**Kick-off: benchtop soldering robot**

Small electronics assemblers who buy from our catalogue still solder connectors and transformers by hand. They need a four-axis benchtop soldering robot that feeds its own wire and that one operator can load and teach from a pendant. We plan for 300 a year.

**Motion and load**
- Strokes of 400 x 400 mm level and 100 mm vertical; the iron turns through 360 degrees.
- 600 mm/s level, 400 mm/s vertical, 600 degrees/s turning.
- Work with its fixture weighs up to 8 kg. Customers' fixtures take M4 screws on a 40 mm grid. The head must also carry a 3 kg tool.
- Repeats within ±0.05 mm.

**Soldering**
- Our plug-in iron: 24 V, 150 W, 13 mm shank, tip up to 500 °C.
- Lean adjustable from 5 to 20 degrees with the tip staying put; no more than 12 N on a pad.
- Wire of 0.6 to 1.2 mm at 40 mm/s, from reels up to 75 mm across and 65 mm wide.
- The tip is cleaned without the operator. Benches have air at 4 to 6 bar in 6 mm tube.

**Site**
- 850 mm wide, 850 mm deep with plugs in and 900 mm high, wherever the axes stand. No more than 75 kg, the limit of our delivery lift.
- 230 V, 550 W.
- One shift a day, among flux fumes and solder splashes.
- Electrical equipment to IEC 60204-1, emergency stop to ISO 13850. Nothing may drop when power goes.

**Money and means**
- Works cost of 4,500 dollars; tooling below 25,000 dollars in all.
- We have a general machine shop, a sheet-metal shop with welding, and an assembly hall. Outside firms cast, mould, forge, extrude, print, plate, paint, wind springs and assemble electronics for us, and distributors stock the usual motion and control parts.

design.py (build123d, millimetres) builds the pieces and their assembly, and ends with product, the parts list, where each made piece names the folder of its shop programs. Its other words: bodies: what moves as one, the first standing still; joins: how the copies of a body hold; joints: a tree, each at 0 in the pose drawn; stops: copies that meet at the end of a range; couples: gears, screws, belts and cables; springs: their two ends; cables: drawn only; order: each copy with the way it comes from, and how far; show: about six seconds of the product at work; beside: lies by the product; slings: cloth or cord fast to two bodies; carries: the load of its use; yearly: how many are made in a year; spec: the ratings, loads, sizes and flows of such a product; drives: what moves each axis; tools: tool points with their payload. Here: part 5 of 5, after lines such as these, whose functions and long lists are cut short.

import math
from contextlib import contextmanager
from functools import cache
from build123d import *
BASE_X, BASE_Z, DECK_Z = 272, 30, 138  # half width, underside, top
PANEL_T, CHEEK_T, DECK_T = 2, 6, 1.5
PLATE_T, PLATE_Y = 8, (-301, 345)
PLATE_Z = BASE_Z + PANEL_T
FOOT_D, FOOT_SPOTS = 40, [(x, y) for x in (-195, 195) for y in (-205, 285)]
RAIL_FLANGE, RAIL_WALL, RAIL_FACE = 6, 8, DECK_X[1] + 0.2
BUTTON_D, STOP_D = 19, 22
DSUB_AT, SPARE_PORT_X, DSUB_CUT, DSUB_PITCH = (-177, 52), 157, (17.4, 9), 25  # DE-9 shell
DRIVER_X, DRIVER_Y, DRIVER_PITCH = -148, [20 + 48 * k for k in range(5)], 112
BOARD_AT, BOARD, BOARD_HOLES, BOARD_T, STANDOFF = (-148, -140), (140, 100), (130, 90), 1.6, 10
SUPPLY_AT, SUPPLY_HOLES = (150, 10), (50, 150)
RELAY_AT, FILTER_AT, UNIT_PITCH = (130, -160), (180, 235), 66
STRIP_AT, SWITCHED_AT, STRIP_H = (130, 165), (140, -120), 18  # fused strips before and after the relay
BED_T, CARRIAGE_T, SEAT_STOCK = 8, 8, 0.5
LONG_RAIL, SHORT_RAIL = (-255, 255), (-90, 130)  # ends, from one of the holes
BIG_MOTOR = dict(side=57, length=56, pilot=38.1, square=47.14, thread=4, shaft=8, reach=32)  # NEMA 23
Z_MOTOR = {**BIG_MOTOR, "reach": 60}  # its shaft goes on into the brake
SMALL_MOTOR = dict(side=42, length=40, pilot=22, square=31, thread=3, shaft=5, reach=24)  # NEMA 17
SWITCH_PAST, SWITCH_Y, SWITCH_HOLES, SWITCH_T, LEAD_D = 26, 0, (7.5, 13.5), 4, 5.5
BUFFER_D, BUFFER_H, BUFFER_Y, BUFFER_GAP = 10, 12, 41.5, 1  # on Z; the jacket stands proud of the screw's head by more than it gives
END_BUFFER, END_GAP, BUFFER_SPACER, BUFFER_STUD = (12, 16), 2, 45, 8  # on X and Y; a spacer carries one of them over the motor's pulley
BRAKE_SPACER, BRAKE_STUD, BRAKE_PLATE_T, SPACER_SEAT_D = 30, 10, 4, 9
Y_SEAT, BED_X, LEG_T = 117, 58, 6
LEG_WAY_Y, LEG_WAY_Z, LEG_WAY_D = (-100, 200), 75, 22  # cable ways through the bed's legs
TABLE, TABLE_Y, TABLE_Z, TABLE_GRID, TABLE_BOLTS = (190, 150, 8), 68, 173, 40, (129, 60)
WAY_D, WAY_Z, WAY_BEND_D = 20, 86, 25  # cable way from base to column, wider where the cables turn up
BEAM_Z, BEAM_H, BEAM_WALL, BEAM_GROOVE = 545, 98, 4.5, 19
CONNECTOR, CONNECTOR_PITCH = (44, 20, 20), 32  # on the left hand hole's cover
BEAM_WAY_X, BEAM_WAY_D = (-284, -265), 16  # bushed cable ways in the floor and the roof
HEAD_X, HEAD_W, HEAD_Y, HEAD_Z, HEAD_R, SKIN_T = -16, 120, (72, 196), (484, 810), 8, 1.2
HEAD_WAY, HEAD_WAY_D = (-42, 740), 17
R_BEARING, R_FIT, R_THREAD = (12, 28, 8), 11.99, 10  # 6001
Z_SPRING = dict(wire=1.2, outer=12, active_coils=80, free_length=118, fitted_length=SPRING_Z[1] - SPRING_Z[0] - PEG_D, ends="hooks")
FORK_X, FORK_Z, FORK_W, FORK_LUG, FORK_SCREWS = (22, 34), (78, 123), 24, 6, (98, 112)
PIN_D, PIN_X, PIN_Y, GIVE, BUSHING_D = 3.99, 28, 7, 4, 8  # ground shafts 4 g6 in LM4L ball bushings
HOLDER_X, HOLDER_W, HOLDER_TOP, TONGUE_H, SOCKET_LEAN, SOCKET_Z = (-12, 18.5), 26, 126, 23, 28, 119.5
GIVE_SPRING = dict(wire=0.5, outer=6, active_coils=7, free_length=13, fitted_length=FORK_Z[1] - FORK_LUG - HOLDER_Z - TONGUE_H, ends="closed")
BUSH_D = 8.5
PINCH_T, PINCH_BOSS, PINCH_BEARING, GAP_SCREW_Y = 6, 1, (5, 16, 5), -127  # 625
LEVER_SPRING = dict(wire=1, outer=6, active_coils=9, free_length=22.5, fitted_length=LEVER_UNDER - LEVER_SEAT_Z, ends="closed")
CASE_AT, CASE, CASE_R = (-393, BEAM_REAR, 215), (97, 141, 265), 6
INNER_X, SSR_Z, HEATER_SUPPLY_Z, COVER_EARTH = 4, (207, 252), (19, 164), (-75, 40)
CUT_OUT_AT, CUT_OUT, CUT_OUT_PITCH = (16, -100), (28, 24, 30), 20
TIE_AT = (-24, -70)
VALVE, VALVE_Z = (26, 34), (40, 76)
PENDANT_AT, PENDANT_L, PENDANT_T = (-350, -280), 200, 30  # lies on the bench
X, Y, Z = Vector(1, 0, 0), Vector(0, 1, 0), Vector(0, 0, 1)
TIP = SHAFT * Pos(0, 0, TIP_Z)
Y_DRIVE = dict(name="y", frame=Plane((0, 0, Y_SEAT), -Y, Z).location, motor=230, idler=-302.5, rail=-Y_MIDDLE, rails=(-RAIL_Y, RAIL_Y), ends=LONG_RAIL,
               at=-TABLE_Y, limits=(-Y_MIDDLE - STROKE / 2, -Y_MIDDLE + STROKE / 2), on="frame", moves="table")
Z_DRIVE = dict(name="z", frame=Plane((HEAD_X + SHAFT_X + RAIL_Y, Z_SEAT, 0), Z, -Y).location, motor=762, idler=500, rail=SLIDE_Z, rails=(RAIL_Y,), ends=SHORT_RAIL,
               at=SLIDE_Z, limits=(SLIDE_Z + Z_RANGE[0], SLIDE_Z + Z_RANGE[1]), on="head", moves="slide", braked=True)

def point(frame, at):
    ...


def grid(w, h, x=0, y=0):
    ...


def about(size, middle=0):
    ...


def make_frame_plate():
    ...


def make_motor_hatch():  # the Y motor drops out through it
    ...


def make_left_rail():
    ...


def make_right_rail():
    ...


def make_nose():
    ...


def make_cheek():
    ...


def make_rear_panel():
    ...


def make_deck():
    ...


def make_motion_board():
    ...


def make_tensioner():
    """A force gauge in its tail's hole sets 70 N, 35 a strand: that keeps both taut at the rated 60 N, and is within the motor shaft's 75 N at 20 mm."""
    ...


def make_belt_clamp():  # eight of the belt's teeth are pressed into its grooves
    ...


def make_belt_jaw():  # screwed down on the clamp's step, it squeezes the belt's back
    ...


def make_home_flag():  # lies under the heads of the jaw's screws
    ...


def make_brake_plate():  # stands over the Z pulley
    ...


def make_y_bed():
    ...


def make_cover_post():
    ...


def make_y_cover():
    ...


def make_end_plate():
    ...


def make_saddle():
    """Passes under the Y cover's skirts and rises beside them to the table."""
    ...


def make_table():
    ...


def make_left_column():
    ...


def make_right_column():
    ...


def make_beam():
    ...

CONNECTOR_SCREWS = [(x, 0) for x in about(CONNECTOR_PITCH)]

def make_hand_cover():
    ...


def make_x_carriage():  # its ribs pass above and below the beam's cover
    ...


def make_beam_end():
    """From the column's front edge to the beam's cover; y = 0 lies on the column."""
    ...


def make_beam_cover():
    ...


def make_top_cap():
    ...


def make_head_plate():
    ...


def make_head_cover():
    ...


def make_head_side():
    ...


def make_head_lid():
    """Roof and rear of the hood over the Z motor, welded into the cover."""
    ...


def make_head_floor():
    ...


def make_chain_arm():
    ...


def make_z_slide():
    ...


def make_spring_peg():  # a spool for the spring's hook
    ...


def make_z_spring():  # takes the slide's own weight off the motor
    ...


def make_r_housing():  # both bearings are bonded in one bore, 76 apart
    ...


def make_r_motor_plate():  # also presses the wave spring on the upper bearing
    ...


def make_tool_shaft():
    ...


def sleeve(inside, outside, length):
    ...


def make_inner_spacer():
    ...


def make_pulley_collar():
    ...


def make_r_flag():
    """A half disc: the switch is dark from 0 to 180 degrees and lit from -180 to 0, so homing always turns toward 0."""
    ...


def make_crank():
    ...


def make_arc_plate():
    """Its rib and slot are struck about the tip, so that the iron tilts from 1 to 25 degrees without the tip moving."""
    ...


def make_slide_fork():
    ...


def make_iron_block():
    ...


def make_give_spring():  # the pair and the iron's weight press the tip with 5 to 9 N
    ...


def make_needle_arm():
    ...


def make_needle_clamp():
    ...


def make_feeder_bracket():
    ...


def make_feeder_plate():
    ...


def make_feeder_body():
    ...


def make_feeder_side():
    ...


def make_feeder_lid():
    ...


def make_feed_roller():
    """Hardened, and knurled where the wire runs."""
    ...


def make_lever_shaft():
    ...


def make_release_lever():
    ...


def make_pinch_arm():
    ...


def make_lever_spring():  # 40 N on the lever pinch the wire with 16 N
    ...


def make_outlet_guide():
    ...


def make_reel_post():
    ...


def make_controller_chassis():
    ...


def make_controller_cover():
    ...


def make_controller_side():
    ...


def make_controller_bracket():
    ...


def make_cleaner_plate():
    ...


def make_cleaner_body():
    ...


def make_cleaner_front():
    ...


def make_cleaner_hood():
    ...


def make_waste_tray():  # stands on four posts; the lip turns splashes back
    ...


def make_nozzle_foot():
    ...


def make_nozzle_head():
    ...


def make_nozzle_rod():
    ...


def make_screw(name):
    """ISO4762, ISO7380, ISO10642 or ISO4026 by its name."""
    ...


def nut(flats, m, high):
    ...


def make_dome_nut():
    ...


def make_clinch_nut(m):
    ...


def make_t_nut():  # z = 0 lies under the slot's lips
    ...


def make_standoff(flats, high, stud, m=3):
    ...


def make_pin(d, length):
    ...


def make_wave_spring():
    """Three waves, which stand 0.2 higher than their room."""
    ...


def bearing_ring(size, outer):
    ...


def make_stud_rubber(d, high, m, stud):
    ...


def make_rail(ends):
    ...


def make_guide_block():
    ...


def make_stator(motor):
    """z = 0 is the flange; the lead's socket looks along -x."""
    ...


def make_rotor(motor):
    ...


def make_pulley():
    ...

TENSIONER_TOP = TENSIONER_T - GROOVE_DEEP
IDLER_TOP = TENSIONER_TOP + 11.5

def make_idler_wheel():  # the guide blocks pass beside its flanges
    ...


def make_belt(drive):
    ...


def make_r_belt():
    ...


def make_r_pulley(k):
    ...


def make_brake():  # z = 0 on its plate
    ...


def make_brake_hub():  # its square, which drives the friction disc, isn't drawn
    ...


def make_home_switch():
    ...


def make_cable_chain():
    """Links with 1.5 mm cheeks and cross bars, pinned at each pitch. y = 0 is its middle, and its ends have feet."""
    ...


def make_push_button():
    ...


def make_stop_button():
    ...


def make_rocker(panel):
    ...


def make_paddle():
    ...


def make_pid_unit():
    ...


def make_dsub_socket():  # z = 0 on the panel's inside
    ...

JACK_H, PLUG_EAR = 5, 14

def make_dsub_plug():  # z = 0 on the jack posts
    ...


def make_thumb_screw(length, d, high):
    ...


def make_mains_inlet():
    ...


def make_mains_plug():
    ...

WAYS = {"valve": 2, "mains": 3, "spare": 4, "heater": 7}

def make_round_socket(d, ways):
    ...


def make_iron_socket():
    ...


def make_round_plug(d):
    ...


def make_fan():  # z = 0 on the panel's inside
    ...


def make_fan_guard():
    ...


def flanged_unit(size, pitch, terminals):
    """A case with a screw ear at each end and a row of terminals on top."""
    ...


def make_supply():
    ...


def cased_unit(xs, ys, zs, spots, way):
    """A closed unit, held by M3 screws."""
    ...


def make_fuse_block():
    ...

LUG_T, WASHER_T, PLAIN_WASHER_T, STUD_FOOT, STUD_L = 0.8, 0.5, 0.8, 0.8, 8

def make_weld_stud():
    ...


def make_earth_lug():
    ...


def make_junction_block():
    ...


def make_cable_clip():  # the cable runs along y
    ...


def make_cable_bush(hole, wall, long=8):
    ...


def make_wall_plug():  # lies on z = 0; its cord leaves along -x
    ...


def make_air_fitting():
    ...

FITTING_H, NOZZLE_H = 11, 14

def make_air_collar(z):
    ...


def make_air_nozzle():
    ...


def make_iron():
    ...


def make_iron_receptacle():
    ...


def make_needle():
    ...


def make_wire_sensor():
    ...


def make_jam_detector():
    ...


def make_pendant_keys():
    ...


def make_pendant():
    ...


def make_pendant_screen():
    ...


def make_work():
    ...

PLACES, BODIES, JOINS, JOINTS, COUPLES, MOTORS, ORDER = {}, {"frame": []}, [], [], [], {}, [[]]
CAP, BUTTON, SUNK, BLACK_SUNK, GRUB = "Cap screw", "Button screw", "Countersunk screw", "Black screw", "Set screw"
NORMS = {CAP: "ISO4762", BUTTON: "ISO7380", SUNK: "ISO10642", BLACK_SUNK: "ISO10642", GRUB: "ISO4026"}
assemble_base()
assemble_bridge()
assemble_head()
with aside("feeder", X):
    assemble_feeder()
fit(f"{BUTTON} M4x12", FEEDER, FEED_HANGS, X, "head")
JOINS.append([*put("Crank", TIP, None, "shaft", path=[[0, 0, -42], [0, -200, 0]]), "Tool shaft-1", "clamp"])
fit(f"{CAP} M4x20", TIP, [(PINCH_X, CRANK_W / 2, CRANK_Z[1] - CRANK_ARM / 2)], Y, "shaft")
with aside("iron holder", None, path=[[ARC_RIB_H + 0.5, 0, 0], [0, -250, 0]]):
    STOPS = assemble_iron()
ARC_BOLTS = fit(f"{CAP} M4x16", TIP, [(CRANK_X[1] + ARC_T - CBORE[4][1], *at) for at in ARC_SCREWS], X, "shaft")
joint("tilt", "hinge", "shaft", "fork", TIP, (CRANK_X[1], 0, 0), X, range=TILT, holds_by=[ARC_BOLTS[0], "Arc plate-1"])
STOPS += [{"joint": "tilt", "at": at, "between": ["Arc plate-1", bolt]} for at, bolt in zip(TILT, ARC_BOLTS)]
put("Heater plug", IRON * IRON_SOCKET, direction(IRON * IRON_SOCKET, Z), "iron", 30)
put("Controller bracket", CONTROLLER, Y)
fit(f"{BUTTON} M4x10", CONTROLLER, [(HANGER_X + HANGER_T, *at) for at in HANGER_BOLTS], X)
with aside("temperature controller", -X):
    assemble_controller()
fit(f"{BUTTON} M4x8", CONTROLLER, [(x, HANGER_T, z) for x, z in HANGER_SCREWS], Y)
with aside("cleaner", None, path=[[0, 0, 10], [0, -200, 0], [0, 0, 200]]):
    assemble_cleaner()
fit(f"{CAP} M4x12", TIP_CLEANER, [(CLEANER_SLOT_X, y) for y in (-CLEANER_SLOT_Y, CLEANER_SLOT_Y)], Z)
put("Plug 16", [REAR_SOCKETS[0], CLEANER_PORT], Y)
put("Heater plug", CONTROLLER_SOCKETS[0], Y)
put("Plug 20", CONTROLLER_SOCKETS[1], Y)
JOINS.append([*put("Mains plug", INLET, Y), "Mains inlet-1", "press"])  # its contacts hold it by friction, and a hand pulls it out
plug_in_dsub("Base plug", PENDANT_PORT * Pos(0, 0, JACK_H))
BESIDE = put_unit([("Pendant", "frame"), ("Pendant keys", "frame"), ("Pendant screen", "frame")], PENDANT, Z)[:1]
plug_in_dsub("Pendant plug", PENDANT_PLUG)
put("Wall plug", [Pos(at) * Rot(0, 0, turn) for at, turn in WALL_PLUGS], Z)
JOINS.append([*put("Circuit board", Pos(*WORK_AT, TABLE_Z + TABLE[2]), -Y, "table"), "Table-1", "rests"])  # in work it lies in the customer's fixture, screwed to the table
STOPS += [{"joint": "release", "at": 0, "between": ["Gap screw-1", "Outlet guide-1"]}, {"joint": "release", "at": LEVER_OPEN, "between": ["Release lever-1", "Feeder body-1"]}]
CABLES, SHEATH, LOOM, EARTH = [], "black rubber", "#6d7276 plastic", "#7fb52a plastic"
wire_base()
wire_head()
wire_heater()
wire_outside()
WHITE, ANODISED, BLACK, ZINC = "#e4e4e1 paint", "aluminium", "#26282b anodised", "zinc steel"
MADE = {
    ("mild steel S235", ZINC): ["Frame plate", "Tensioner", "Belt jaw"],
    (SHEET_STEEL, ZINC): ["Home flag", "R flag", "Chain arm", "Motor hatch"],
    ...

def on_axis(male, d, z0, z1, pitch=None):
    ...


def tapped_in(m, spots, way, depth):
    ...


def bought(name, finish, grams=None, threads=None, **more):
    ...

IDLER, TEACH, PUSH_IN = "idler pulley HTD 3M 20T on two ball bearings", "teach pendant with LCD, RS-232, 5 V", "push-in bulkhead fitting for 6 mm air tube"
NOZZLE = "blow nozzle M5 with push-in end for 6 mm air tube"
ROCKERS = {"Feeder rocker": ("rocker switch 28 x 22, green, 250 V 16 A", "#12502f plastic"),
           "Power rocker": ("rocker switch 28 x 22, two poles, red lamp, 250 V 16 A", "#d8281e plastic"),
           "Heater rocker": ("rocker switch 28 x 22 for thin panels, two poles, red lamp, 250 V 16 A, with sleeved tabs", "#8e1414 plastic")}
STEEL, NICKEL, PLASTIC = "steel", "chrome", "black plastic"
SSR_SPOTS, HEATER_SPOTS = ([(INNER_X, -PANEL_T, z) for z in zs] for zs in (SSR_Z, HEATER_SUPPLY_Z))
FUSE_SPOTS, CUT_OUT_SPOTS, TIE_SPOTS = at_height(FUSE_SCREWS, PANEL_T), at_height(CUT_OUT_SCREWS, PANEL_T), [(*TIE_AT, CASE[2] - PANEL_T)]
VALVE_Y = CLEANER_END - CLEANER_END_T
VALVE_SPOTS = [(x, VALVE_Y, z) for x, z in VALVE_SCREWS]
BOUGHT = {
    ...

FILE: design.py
    "Standoff": bought("hexagon spacer M3 x 10, male and female", "brass", 2, on_axis(True, 3, 0, -6) + on_axis(False, 3, STANDOFF, 1)),
    "Jack post": bought("D-sub jack post M3", NICKEL, 1, on_axis(True, 3, 0, -6) + on_axis(False, 3, JACK_H, 1)),
    "Plug screw": bought("D-sub thumb screw M3", NICKEL, 2, on_axis(True, 3, 3 - PLUG_EAR, -PLUG_EAR - 3.5)),
    "Tray screw": bought("knurled thumb screw M3 x 8", NICKEL, 3, on_axis(True, 3, 0, -8)),
    "Cable chain": bought("cable chain 15 x 31 inside, pitch 20, radius 45", "#25292b plastic", 170, material="PA6", flexible=True),
    "Power supply": bought("power supply 110/230 V to 24 V 14.6 A 350 W", ANODISED, 760, tapped_in(4, grid(*SUPPLY_HOLES), -Z, 6)),
    "Stepper driver": bought("microstep driver 24 V 4.2 A", "#26282b paint", 260),
    "Stop relay": bought("power relay, coil 24 V 1 W, two contacts of 20 A", "#3a5f9e plastic", 90),
    "Mains filter": bought("mains filter 250 V 6 A", ZINC, 140),
    "Terminal strip": bought("terminal strip with a return bar and four blade fuses, 32 V 30 A", "#8d9496 plastic", 70),
    "Earth lug": bought("ring terminal M4 for the earth wire", "brass", 1),
    "Push button": bought("push button 19 mm, 24 V 3 A", "stainless steel", 18, on_axis(True, BUTTON_D, 0, -14, 1)),
    "Start button": bought("push button 19 mm with green ring light, 24 V 3 A", "#2fbf71 plastic", 18, on_axis(True, BUTTON_D, 0, -14, 1)),
    "Button nut": bought("panel nut M19 x 1", NICKEL, 3, on_axis(False, BUTTON_D, 0, 3, 1)),
    "Stop button": bought("emergency stop button 22 mm, latching, 24 V 6 A", "#c4161c plastic", 40, on_axis(True, STOP_D, 0, -15, 1)),
    "Stop legend": bought("emergency stop legend ring 22 mm", "#e8c010 plastic", 1),
    "Stop nut": bought("panel nut M22 x 1", PLASTIC, 2, on_axis(False, STOP_D, 0, 4, 1)),
    **{piece: bought(name, PLASTIC, 12) for piece, (name, _) in ROCKERS.items()},
    **{f"{piece} paddle": bought(name, colour, 2) for piece, (name, colour) in ROCKERS.items()},
    "Pendant socket": bought("D-sub socket, 9 ways", NICKEL, 8, tapped_in(3, [(x, 0) for x in about(DSUB_PITCH)], Z, 3)),
    "Base plug": bought("moulded D-sub plug, 9 ways, orange", "#e8681e plastic", 20),
    "Pendant plug": bought("moulded D-sub plug, 9 ways, blue", "#1f35c4 plastic", 20),
    "Mains inlet": bought("mains inlet IEC C14, 250 V 10 A, with fuse drawer and fuse T4A", PLASTIC, 18), "Mains plug": bought("mains plug IEC C13, 250 V 10 A", PLASTIC, 35),

    **{piece: bought(f"round socket GX{d}, {WAYS[use]} ways of {amps} A", NICKEL, 10, on_axis(True, d, 0, -7, 1) + on_axis(True, d, 2, 8, 1))
       for piece, d, use, amps in (("Socket 16", 16, "valve", 7), ("Heater socket", 16, "heater", 4), ("Socket 20", 20, "mains", 10))},
    **{f"Socket nut {d}": bought(f"panel nut M{d} x 1", NICKEL, 2, on_axis(False, d, 0, 3, 1)) for d in (16, 20)},
    **{piece: bought(f"round plug GX{d}, {WAYS[use]} ways", NICKEL, 18, on_axis(False, d, 2.5, 8, 1))
       for piece, d, use in (("Plug 16", 16, "valve"), ("Heater plug", 16, "heater"), ("Plug 20", 20, "mains"))},
    "Spare socket": bought("round socket GX16, 4 ways of 5 A, spare", NICKEL, 10, on_axis(True, 16, 0, -7)),
    "Junction block": bought("junction block for four sensors and a brake, 24 V", PLASTIC, 16), "Cable clip": bought("P-clip for 6.5 mm cable", ZINC, 2),
    "Bridge connector": bought("keyed plug and socket with crimp contacts, 20 ways of 5 A", PLASTIC, 25, tapped_in(3, CONNECTOR_SCREWS, -Z, 7)),
    "Wall plug": bought("moulded mains plug with earth, 250 V 10 A", PLASTIC, 40), "Earth nut": {"bought": "ISO4032 M4"},
    "Toothed washer": bought("toothed lock washer DIN 6798 A 4.3", ZINC, 0.15),
    **{piece: bought(f"rubber cable bush, grommet for a {hole} mm hole", "black rubber", grams, material="rubber")
       for piece, hole, grams in (("Cable bush", BUSH_D, 0.3), ("Head bush", HEAD_WAY_D, 1), ("Beam bush", BEAM_WAY_D, 0.4), ("Leg bush", LEG_WAY_D, 1), ("Rail bush", WAY_D, 3))},
    "Lead sleeve": bought("rubber cable sleeve, grommet 3 x 8 for a 5.5 mm hole", "black rubber", 0.2, material="rubber"),
    "Fuse block": bought("touch-proof mains terminal block with a screw-cap fuse T3.15A 250 V in the live pole", PLASTIC, 18, tapped_in(3, FUSE_SPOTS, -Z, 7)),
    "Cut-out relay": bought("enclosed power relay, coil 230 V, two contacts of 10 A", "#3a5f9e plastic", 40, tapped_in(3, CUT_OUT_SPOTS, -Z, 7)),
    "Tie mount": bought("cable tie mount with M3 thread", PLASTIC, 1, tapped_in(3, TIE_SPOTS, Z, 7)),
    "Iron receptacle": bought("receptacle for the iron's five pins, ceramic in a steel sleeve, crimp contacts of 10 A", "stainless steel", 5),
    "Iron socket": bought("round socket GX16, 7 ways of 4 A, short, with 45 mm leads", NICKEL, 8, on_axis(True, 16, 0, -7) + on_axis(True, 16, 2, 8)),
    "Fan": bought("fan 60 x 15, 24 V 2 W", PLASTIC, 35),
    "Fan guard": bought("wire finger guard 60", NICKEL, 10),
    "PID unit": bought("temperature controller 48 x 96, 230 V 5 W, with terminal cover, and an alarm contact for sensor break and over-temperature", "#101214 plastic", 220),
    "Solid-state relay": bought("solid-state relay 24 V 25 A", PLASTIC, 110, tapped_in(3, SSR_SPOTS, Y, 7)),
    "Heater supply": bought("power supply 110/230 V to 24 V 8.4 A 200 W", ANODISED, 520, tapped_in(3, HEATER_SPOTS, Y, 7)),
    "Air valve": bought("solenoid valve 2/2, 24 V 3 W, 8 bar", "#8d9496 plastic", 70, tapped_in(3, VALVE_SPOTS, Y, 7)),
    "Air fitting": bought(PUSH_IN, "brass", 16, on_axis(True, 12, 0, -7)), "Air collar": bought(PUSH_IN, "#1f35c4 plastic", 0.4),
    "Air nozzle": bought(NOZZLE, NICKEL, 8, on_axis(True, 5, 0, -13)), "Nozzle collar": bought(NOZZLE, "#1f35c4 plastic", 0.4),
    "Iron": bought("soldering iron 24 V 150 W: five-pin plug-in heater with thermocouple, sleeve and tip", "stainless steel", 70),
    "Needle": bought("solder wire needle 1.4 with tube socket", "stainless steel", 8),
    "Wire sensor": bought("ring sensor for solder wire, 24 V NPN", "#59636a plastic", 15),
    "Jam detector": bought("sprung wire outlet with jam switch, 24 V", NICKEL, 12, on_axis(True, 5, 0, -6)),
    "Pendant": bought(TEACH, "#414d5a plastic", 300, tapped_in(3, [(x, 0, PENDANT_T / 2) for x in about(DSUB_PITCH)], -Y, 6)),
    "Pendant keys": bought(TEACH, "#d5e8f2 plastic", 10), "Pendant screen": bought(TEACH, "#30383a plastic", 40),
    "Circuit board": bought("customer's circuit board, being soldered", "#1f6b45 plastic", 18, prop=True),
}
SCREWS = {name: f"{NORMS[name.rpartition(' ')[0]]} {name.rpartition(' ')[2]}" for name in PLACES if name.rpartition(" ")[0] in NORMS}


def placed(piece, shape=None):
    shape = shape or make_screw(SCREWS[piece])
    return [at * shape for at in PLACES[piece]]


if __name__ == "__main__":
    assembly = Compound(children=[
        *placed("Frame plate", make_frame_plate()),  # Frame plate
        *placed("Motor hatch", make_motor_hatch()),  # Motor hatch
        *placed("Foot", make_stud_rubber(FOOT_D, PLATE_Z, 8, PLATE_T)),  # Foot
        *placed("Power supply", make_supply()),  # Power supply
        *placed("Stepper driver", flanged_unit((102, 34, 68), DRIVER_PITCH, 14)),  # Stepper driver
        *placed("Stop relay", flanged_unit((50, 34, 46), UNIT_PITCH, 6)),  # Stop relay
        *placed("Mains filter", flanged_unit((54, 46, 30), UNIT_PITCH, 5)),  # Mains filter
        *placed("Terminal strip", flanged_unit((54, 22, STRIP_H), UNIT_PITCH, 8)),  # Terminal strip
        *placed("Earth lug", make_earth_lug()),  # Earth lug
        *placed("Toothed washer", sleeve(4.3, 8, WASHER_T)),  # Toothed washer
        *placed("Standoff", make_standoff(5.5, STANDOFF, 6)),  # Standoff
        *placed("Motion board", make_motion_board()),  # Motion board
        *placed("Y bed", make_y_bed()),  # Y bed
        *placed("Leg bush", make_cable_bush(LEG_WAY_D, 1.5, LEG_T)),  # Leg bush
        *placed("Axis motor", make_stator(BIG_MOTOR)),  # Axis motor
        *placed("Axis motor rotor", make_rotor(BIG_MOTOR)),  # Axis motor rotor
        *placed("Pulley", make_pulley()),  # Pulley
        *placed("Long rail", make_rail(LONG_RAIL)),  # Long rail
        *placed("Guide block", make_guide_block()),  # Guide block
        *placed("Tensioner", make_tensioner()),  # Tensioner
        *placed("Washer M4", sleeve(4.3, 9, PLAIN_WASHER_T)),  # Washer M4
        *placed("Idler", make_idler_wheel()),  # Idler
        *placed("Idler sleeve", sleeve(5.2, 8, IDLER_TOP - TENSIONER_TOP)),  # Idler sleeve
        *placed("Lead sleeve", sleeve(3, LEAD_D + 0.3, BED_T)),  # Lead sleeve
        *placed("Home switch", make_home_switch()),  # Home switch
        *placed("Buffer", sleeve(4.2, BUFFER_D, BUFFER_H)),  # Buffer
        *placed("Long belt", make_belt(Y_DRIVE)),  # Long belt
        *placed("Belt clamp", make_belt_clamp()),  # Belt clamp
        *placed("Belt jaw", make_belt_jaw()),  # Belt jaw
        *placed("Home flag", make_home_flag()),  # Home flag
        *placed("Cover post", make_cover_post()),  # Cover post
        *placed("Buffer spacer", make_standoff(7, BUFFER_SPACER, BUFFER_STUD, 4)),  # Buffer spacer
        *placed("End buffer", make_stud_rubber(*END_BUFFER, 4, BUFFER_STUD)),  # End buffer
        *placed("Left rail", make_left_rail()),  # Left rail
        *placed("Right rail", make_right_rail()),  # Right rail
        *placed("Rail bush", make_cable_bush(WAY_D, 1.5, BASE_X - RAIL_FACE)),  # Rail bush
        *placed("T-nut", make_t_nut()),  # T-nut
        *placed("Nose", make_nose()),  # Nose
        *placed("Cheek", make_cheek()),  # Cheek
        *placed("Weld stud", make_weld_stud()),  # Weld stud
        *placed("Earth nut", nut(7, 4, 3.2)),  # Earth nut
        *placed("Push button", make_push_button()),  # Push button
        *placed("Start button", make_push_button()),  # Start button
        *placed("Button nut", nut(22, BUTTON_D, 3)),  # Button nut
        *placed("Stop legend", sleeve(STOP_D + 0.3, 38, 1)),  # Stop legend
        *placed("Stop button", make_stop_button()),  # Stop button
        *placed("Stop nut", nut(26, STOP_D, 4)),  # Stop nut
        *placed("Feeder rocker", make_rocker(PANEL_T)),  # Feeder rocker
        *placed("Feeder rocker paddle", make_paddle()),  # Feeder rocker paddle
        *placed("Power rocker", make_rocker(PANEL_T)),  # Power rocker
        *placed("Power rocker paddle", make_paddle()),  # Power rocker paddle
        *placed("Pendant socket", make_dsub_socket()),  # Pendant socket
        *placed("Jack post", make_standoff(4.8, JACK_H, 6)),  # Jack post
        *placed("Rear panel", make_rear_panel()),  # Rear panel
        *placed("Clinch nut M3", make_clinch_nut(3)),  # Clinch nut M3
        *placed("Mains inlet", make_mains_inlet()),  # Mains inlet
        *placed("Socket 16", make_round_socket(16, WAYS["valve"])),  # Socket 16
        *placed("Socket nut 16", nut(19, 16, 3)),  # Socket nut 16
        *placed("Spare socket", make_round_socket(16, WAYS["spare"])),  # Spare socket
        *placed("Fan", make_fan()),  # Fan
        *placed("Fan guard", make_fan_guard()),  # Fan guard
        *placed("Fan nut", nut(7, 4, 5)),  # Fan nut
        *placed("Deck", make_deck()),  # Deck
        *placed("Saddle", make_saddle()),  # Saddle
        *placed("Y cover", make_y_cover()),  # Y cover
        *placed("End plate", make_end_plate()),  # End plate
        *placed("Table", make_table()),  # Table
        *placed("Left column", make_left_column()),  # Left column
        *placed("Right column", make_right_column()),  # Right column
        *placed("Beam", make_beam()),  # Beam
        *placed("Beam bush", make_cable_bush(BEAM_WAY_D, 0.9, BEAM_WALL)),  # Beam bush
        *placed("X carriage", make_x_carriage()),  # X carriage
        *placed("Beam end", make_beam_end()),  # Beam end
        *placed("Top cap", make_top_cap()),  # Top cap
        *placed("Hand cover", make_hand_cover()),  # Hand cover
        *placed("Bridge connector", cased_unit(about(CONNECTOR[0]), about(CONNECTOR[1]), (0, CONNECTOR[2]), CONNECTOR_SCREWS, -Z)),  # Bridge connector
        *placed("Beam cover", make_beam_cover()),  # Beam cover
        *placed("Head plate", make_head_plate()),  # Head plate
        *placed("Z motor", make_stator(Z_MOTOR)),  # Z motor
        *placed("Z motor rotor", make_rotor(Z_MOTOR)),  # Z motor rotor
        *placed("Brake spacer", make_standoff(7, BRAKE_SPACER, BRAKE_STUD, 4)),  # Brake spacer
        *placed("Brake plate", make_brake_plate()),  # Brake plate
        *placed("Z brake", make_brake()),  # Z brake
        *placed("Z brake hub", make_brake_hub()),  # Z brake hub
        *placed("Short rail", make_rail(SHORT_RAIL)),  # Short rail
        *placed("Short belt", make_belt(Z_DRIVE)),  # Short belt
        *placed("Spring peg", make_spring_peg()),  # Spring peg
        *placed("Head bush", make_cable_bush(HEAD_WAY_D, 1.5)),  # Head bush
        *placed("Junction block", make_junction_block()),  # Junction block
        *placed("Z slide", make_z_slide()),  # Z slide
        *placed("R housing", make_r_housing()),  # R housing
        *placed("R bearing outer ring", bearing_ring(R_BEARING, True)),  # R bearing outer ring
        *placed("R bearing inner ring", bearing_ring(R_BEARING, False)),  # R bearing inner ring
        *placed("Inner spacer", make_inner_spacer()),  # Inner spacer
        *placed("Tool shaft", make_tool_shaft()),  # Tool shaft
        *placed("Wave spring", make_wave_spring()),  # Wave spring
        *placed("R motor plate", make_r_motor_plate()),  # R motor plate
        *placed("Small motor", make_stator(SMALL_MOTOR)),  # Small motor
        *placed("Small motor rotor", make_rotor(SMALL_MOTOR)),  # Small motor rotor
        *placed("Pulley collar", make_pulley_collar()),  # Pulley collar
        *placed("Shaft pulley", make_r_pulley(0)),  # Shaft pulley
        *placed("R flag", make_r_flag()),  # R flag
        *placed("Lock nut", nut(16, R_THREAD, 5)),  # Lock nut
        *placed("R motor pulley", make_r_pulley(1)),  # R motor pulley
        *placed("R belt", make_r_belt()),  # R belt
        *placed("Z spring", make_z_spring()),  # Z spring
        *placed("Head floor", make_head_floor()),  # Head floor
        *placed("Chain arm", make_chain_arm()),  # Chain arm
        *placed("Cable chain", make_cable_chain()),  # Cable chain
        *placed("Head cover", make_head_cover()),  # Head cover
        *placed("Head side", make_head_side()),  # Head side
        *placed("Head lid", make_head_lid()),  # Head lid
        *placed("Cable clip", make_cable_clip()),  # Cable clip
        *placed("Feeder body", make_feeder_body()),  # Feeder body
        *placed("Feed roller", make_feed_roller()),  # Feed roller
        *placed("Outlet guide", make_outlet_guide()),  # Outlet guide
        *placed("Jam detector", make_jam_detector()),  # Jam detector
        *placed("Wire sensor", make_wire_sensor()),  # Wire sensor
        *placed("Lever spring", make_lever_spring()),  # Lever spring
        *placed("Release lever", make_release_lever()),  # Release lever
        *placed("Lever shaft", make_lever_shaft()),  # Lever shaft
        *placed("Pinch arm", make_pinch_arm()),  # Pinch arm
        *placed("Gap screw", make_screw("ISO4026 M3x12")),  # Gap screw
        *placed("Pinch bearing outer ring", bearing_ring(PINCH_BEARING, True)),  # Pinch bearing outer ring
        *placed("Pinch bearing inner ring", bearing_ring(PINCH_BEARING, False)),  # Pinch bearing inner ring
        *placed("Feeder side", make_feeder_side()),  # Feeder side
        *placed("Feeder lid", make_feeder_lid()),  # Feeder lid
        *placed("Feeder plate", make_feeder_plate()),  # Feeder plate
        *placed("Reel post", make_reel_post()),  # Reel post
        *placed("Dome nut", make_dome_nut()),  # Dome nut
        *placed("Feeder bracket", make_feeder_bracket()),  # Feeder bracket
        *placed("Cable bush", make_cable_bush(BUSH_D, 1)),  # Cable bush
        *placed("Crank", make_crank()),  # Crank
        *placed("Iron block", make_iron_block()),  # Iron block
        *placed("Ball bushing", sleeve(4, BUSHING_D, TONGUE_H)),  # Ball bushing
        *placed("Iron socket", make_iron_socket()),  # Iron socket
        *placed("Iron receptacle", make_iron_receptacle()),  # Iron receptacle
        *placed("Iron", make_iron()),  # Iron
        *placed("Give spring", make_give_spring()),  # Give spring
        *placed("Slide fork", make_slide_fork()),  # Slide fork
        *placed("Guide pin", make_pin(PIN_D, FORK_Z[1] - FORK_Z[0])),  # Guide pin
        *placed("Arc plate", make_arc_plate()),  # Arc plate
        *placed("Needle arm", make_needle_arm()),  # Needle arm
        *placed("Needle clamp", make_needle_clamp()),  # Needle clamp
        *placed("Needle", make_needle()),  # Needle
        *placed("Plug 16", make_round_plug(16)),  # Plug 16
        *placed("Heater plug", make_round_plug(16)),  # Heater plug
        *placed("Controller bracket", make_controller_bracket()),  # Controller bracket
        *placed("Controller chassis", make_controller_chassis()),  # Controller chassis
        *placed("Clinch nut M4", make_clinch_nut(4)),  # Clinch nut M4
        *placed("Fuse block", make_fuse_block()),  # Fuse block
        *placed("Solid-state relay", cased_unit(about(40, INNER_X + 3), (-PANEL_T - 24, -PANEL_T), about(57, sum(SSR_Z) / 2), SSR_SPOTS, Y)),  # Solid-state relay
        *placed("Heater supply", cased_unit(about(30, INNER_X), (-PANEL_T - 62, -PANEL_T), about(159, sum(HEATER_SUPPLY_Z) / 2), HEATER_SPOTS, Y)),  # Heater supply
        *placed("Cut-out relay", cased_unit(about(CUT_OUT[0], CUT_OUT_AT[0]), about(CUT_OUT[1], CUT_OUT_AT[1]), (PANEL_T, PANEL_T + CUT_OUT[2]), CUT_OUT_SPOTS, -Z)),  # Cut-out relay
        *placed("Tie mount", cased_unit(about(10, TIE_AT[0]), about(10, TIE_AT[1]), (CASE[2] - PANEL_T - 9, CASE[2] - PANEL_T), TIE_SPOTS, Z)),  # Tie mount
        *placed("Heater socket", make_round_socket(16, WAYS["heater"])),  # Heater socket
        *placed("Socket 20", make_round_socket(20, WAYS["mains"])),  # Socket 20
        *placed("Socket nut 20", nut(23, 20, 3)),  # Socket nut 20
        *placed("Controller cover", make_controller_cover()),  # Controller cover
        *placed("Controller side", make_controller_side()),  # Controller side
        *placed("PID unit", make_pid_unit()),  # PID unit
        *placed("Heater rocker", make_rocker(SKIN_T)),  # Heater rocker
        *placed("Heater rocker paddle", make_paddle()),  # Heater rocker paddle
        *placed("Cleaner body", make_cleaner_body()),  # Cleaner body
        *placed("Cleaner plate", make_cleaner_plate()),  # Cleaner plate
        *placed("Cleaner hood", make_cleaner_hood()),  # Cleaner hood
        *placed("Air valve", cased_unit(about(VALVE[0]), (VALVE_Y - VALVE[1], VALVE_Y), VALVE_Z, VALVE_SPOTS, Y)),  # Air valve
        *placed("Air fitting", make_air_fitting()),  # Air fitting
        *placed("Air collar", make_air_collar(FITTING_H)),  # Air collar
        *placed("Cleaner front", make_cleaner_front()),  # Cleaner front
        *placed("Waste tray", make_waste_tray()),  # Waste tray
        *placed("Tray screw", make_thumb_screw(8, 8, 10)),  # Tray screw
        *placed("Nozzle foot", make_nozzle_foot()),  # Nozzle foot
        *placed("Nozzle rod", make_nozzle_rod()),  # Nozzle rod
        *placed("Nozzle head", make_nozzle_head()),  # Nozzle head
        *placed("Air nozzle", make_air_nozzle()),  # Air nozzle
        *placed("Nozzle collar", make_air_collar(NOZZLE_H)),  # Nozzle collar
        *placed("Plug 20", make_round_plug(20)),  # Plug 20
        *placed("Mains plug", make_mains_plug()),  # Mains plug
        *placed("Base plug", make_dsub_plug()),  # Base plug
        *placed("Plug screw", make_thumb_screw(PLUG_EAR + 3.5, 6, 14)),  # Plug screw
        *placed("Pendant", make_pendant()),  # Pendant
        *placed("Pendant keys", make_pendant_keys()),  # Pendant keys
        *placed("Pendant screen", make_pendant_screen()),  # Pendant screen
        *placed("Pendant plug", make_dsub_plug()),  # Pendant plug
        *placed("Wall plug", make_wall_plug()),  # Wall plug
        *placed("Circuit board", make_work()),  # Circuit board
        *placed("Dowel 4x10", make_pin(4, 10)),  # Dowel 4x10
        *placed("Dowel 4x20", make_pin(4, 20)),  # Dowel 4x20
        *placed("Dowel 4x40", make_pin(4, 40)),  # Dowel 4x40
        *placed("Dowel 6x12", make_pin(6, 12)),  # Dowel 6x12
        *placed("Black screw M3x10"),  # Black screw M3x10
        *placed("Black screw M3x12"),  # Black screw M3x12
        *placed("Button screw M3x10"),  # Button screw M3x10
        *placed("Button screw M3x5"),  # Button screw M3x5
        *placed("Button screw M3x6"),  # Button screw M3x6
        *placed("Button screw M3x8"),  # Button screw M3x8
        *placed("Button screw M4x10"),  # Button screw M4x10
        *placed("Button screw M4x12"),  # Button screw M4x12
        *placed("Button screw M4x25"),  # Button screw M4x25
        *placed("Button screw M4x5"),  # Button screw M4x5
        *placed("Button screw M4x8"),  # Button screw M4x8
        *placed("Cap screw M3x10"),  # Cap screw M3x10
        *placed("Cap screw M3x12"),  # Cap screw M3x12
        *placed("Cap screw M3x16"),  # Cap screw M3x16
        *placed("Cap screw M3x20"),  # Cap screw M3x20
        *placed("Cap screw M3x30"),  # Cap screw M3x30
        *placed("Cap screw M3x6"),  # Cap screw M3x6
        *placed("Cap screw M3x8"),  # Cap screw M3x8
        *placed("Cap screw M4x10"),  # Cap screw M4x10
        *placed("Cap screw M4x12"),  # Cap screw M4x12
        *placed("Cap screw M4x14"),  # Cap screw M4x14
        *placed("Cap screw M4x16"),  # Cap screw M4x16
        *placed("Cap screw M4x20"),  # Cap screw M4x20
        *placed("Cap screw M4x25"),  # Cap screw M4x25
        *placed("Cap screw M4x50"),  # Cap screw M4x50
        *placed("Cap screw M4x8"),  # Cap screw M4x8
        *placed("Cap screw M5x12"),  # Cap screw M5x12
        *placed("Cap screw M5x16"),  # Cap screw M5x16
        *placed("Cap screw M6x12"),  # Cap screw M6x12
        *placed("Cap screw M6x14"),  # Cap screw M6x14
        *placed("Countersunk screw M3x10"),  # Countersunk screw M3x10
        *placed("Countersunk screw M3x8"),  # Countersunk screw M3x8
        *placed("Countersunk screw M4x10"),  # Countersunk screw M4x10
        *placed("Countersunk screw M6x20"),  # Countersunk screw M6x20
        *placed("Set screw M3x3"),  # Set screw M3x3
        *placed("Set screw M3x4"),  # Set screw M3x4
        *placed("Set screw M3x5"),  # Set screw M3x5
        *placed("Set screw M3x6"),  # Set screw M3x6
        *placed("Set screw M4x5"),  # Set screw M4x5
        *placed("Set screw M4x6"),  # Set screw M4x6
        *placed("Set screw M4x8"),  # Set screw M4x8
    ])

product = {
    "name": "Four-axis benchtop soldering robot",
    "yearly": 300,
    "pieces": {**{name: {"folder": name.lower().replace(" ", "_"), "material": material, "finish": finish} for (material, finish), names in MADE.items() for name in names},
               **BOUGHT, **{name: {"bought": norm, "finish": "blackened steel" if name.startswith((GRUB, BLACK_SUNK)) else ZINC} for name, norm in SCREWS.items()}},
    "bodies": BODIES,
    "joins": JOINS,
    "joints": JOINTS,
    "stops": STOPS,
    "couples": COUPLES,
    "slings": [["Cable chain-1", "frame", "head"]],
    "springs": [{"copy": "Z spring-1", "from": ["slide", list(point(PLACES["Z spring"][0], (0, 0, 0)))], "to": ["head", list(point(PLACES["Z spring"][0], (0, 0, Z_SPRING["fitted_length"])))]},
                *[{"copy": f"Give spring-{k + 1}", "from": ["iron", list(at.position)], "to": ["fork", list(point(at, (0, 0, GIVE_SPRING["fitted_length"])))]} for k, at in enumerate(PLACES["Give spring"])],
                {"copy": "Lever spring-1", "from": ["head", list(PLACES["Lever spring"][0].position)], "to": ["lever", list(point(PLACES["Lever spring"][0], (0, 0, LEVER_SPRING["fitted_length"])))]}],
    # 1.2 N m on a 19.1 mm pulley holds 125 N, and gives about half at 600 rpm; R has 0.42 N m through 3:1.
    "drives": [*[{"joint": name, "by": MOTORS[name], "rated": 60, "peak": 125, "speed": 600} for name in ("x", "y")],
               {"joint": "z", "by": MOTORS["z"], "rated": 60, "peak": 125, "speed": 400, "brake": True},
               {"joint": "r", "by": MOTORS["r"], "rated": 0.75, "peak": 1.25, "speed": 600},
               {"joint": "feed", "by": MOTORS["feed"], "rated": 0.28, "peak": 0.42, "speed": 480}],
    "tools": [{"on": "Iron-1", "at": list(TIP.position), "payload_kg": 3}, {"on": "Table-1", "at": [0, TABLE_Y, TABLE_Z + TABLE[2]], "payload_kg": 8}],
    "carries": [{"on": ["Table-1"], "newtons": 80}],
    "cables": CABLES,
    "beside": BESIDE,
    "order": ORDER[0],
    "show": [{"move": {"z": 38}, "seconds": 0.4},
             {"move": {"y": 210, "x": -181, "r": -90}, "seconds": 1.1},
             {"move": {"z": -3.5, "feed": 60}, "seconds": 0.4},
             {"move": {"z": 38}, "seconds": 0.3},
             {"move": {"y": -24, "x": 38, "r": 90}, "seconds": 1.2},
             {"move": {"z": -32}, "seconds": 0.4},
             {"move": {"feed": 240}, "seconds": 0.5},
             {"move": {"z": -2}, "seconds": 0.3},
             {"move": {"y": 0, "x": 0, "r": 0}, "seconds": 0.6},
             {"move": {"z": -32}, "seconds": 0.3},
             {"move": {"feed": 420}, "seconds": 0.5},
             {"move": {"z": 0}, "seconds": 0.3}],
    "spec": {"size": [760, None, 832], "grams": 66000, "volts": 230, "watts": 550, "hot": {"Iron-1": 500}},
}
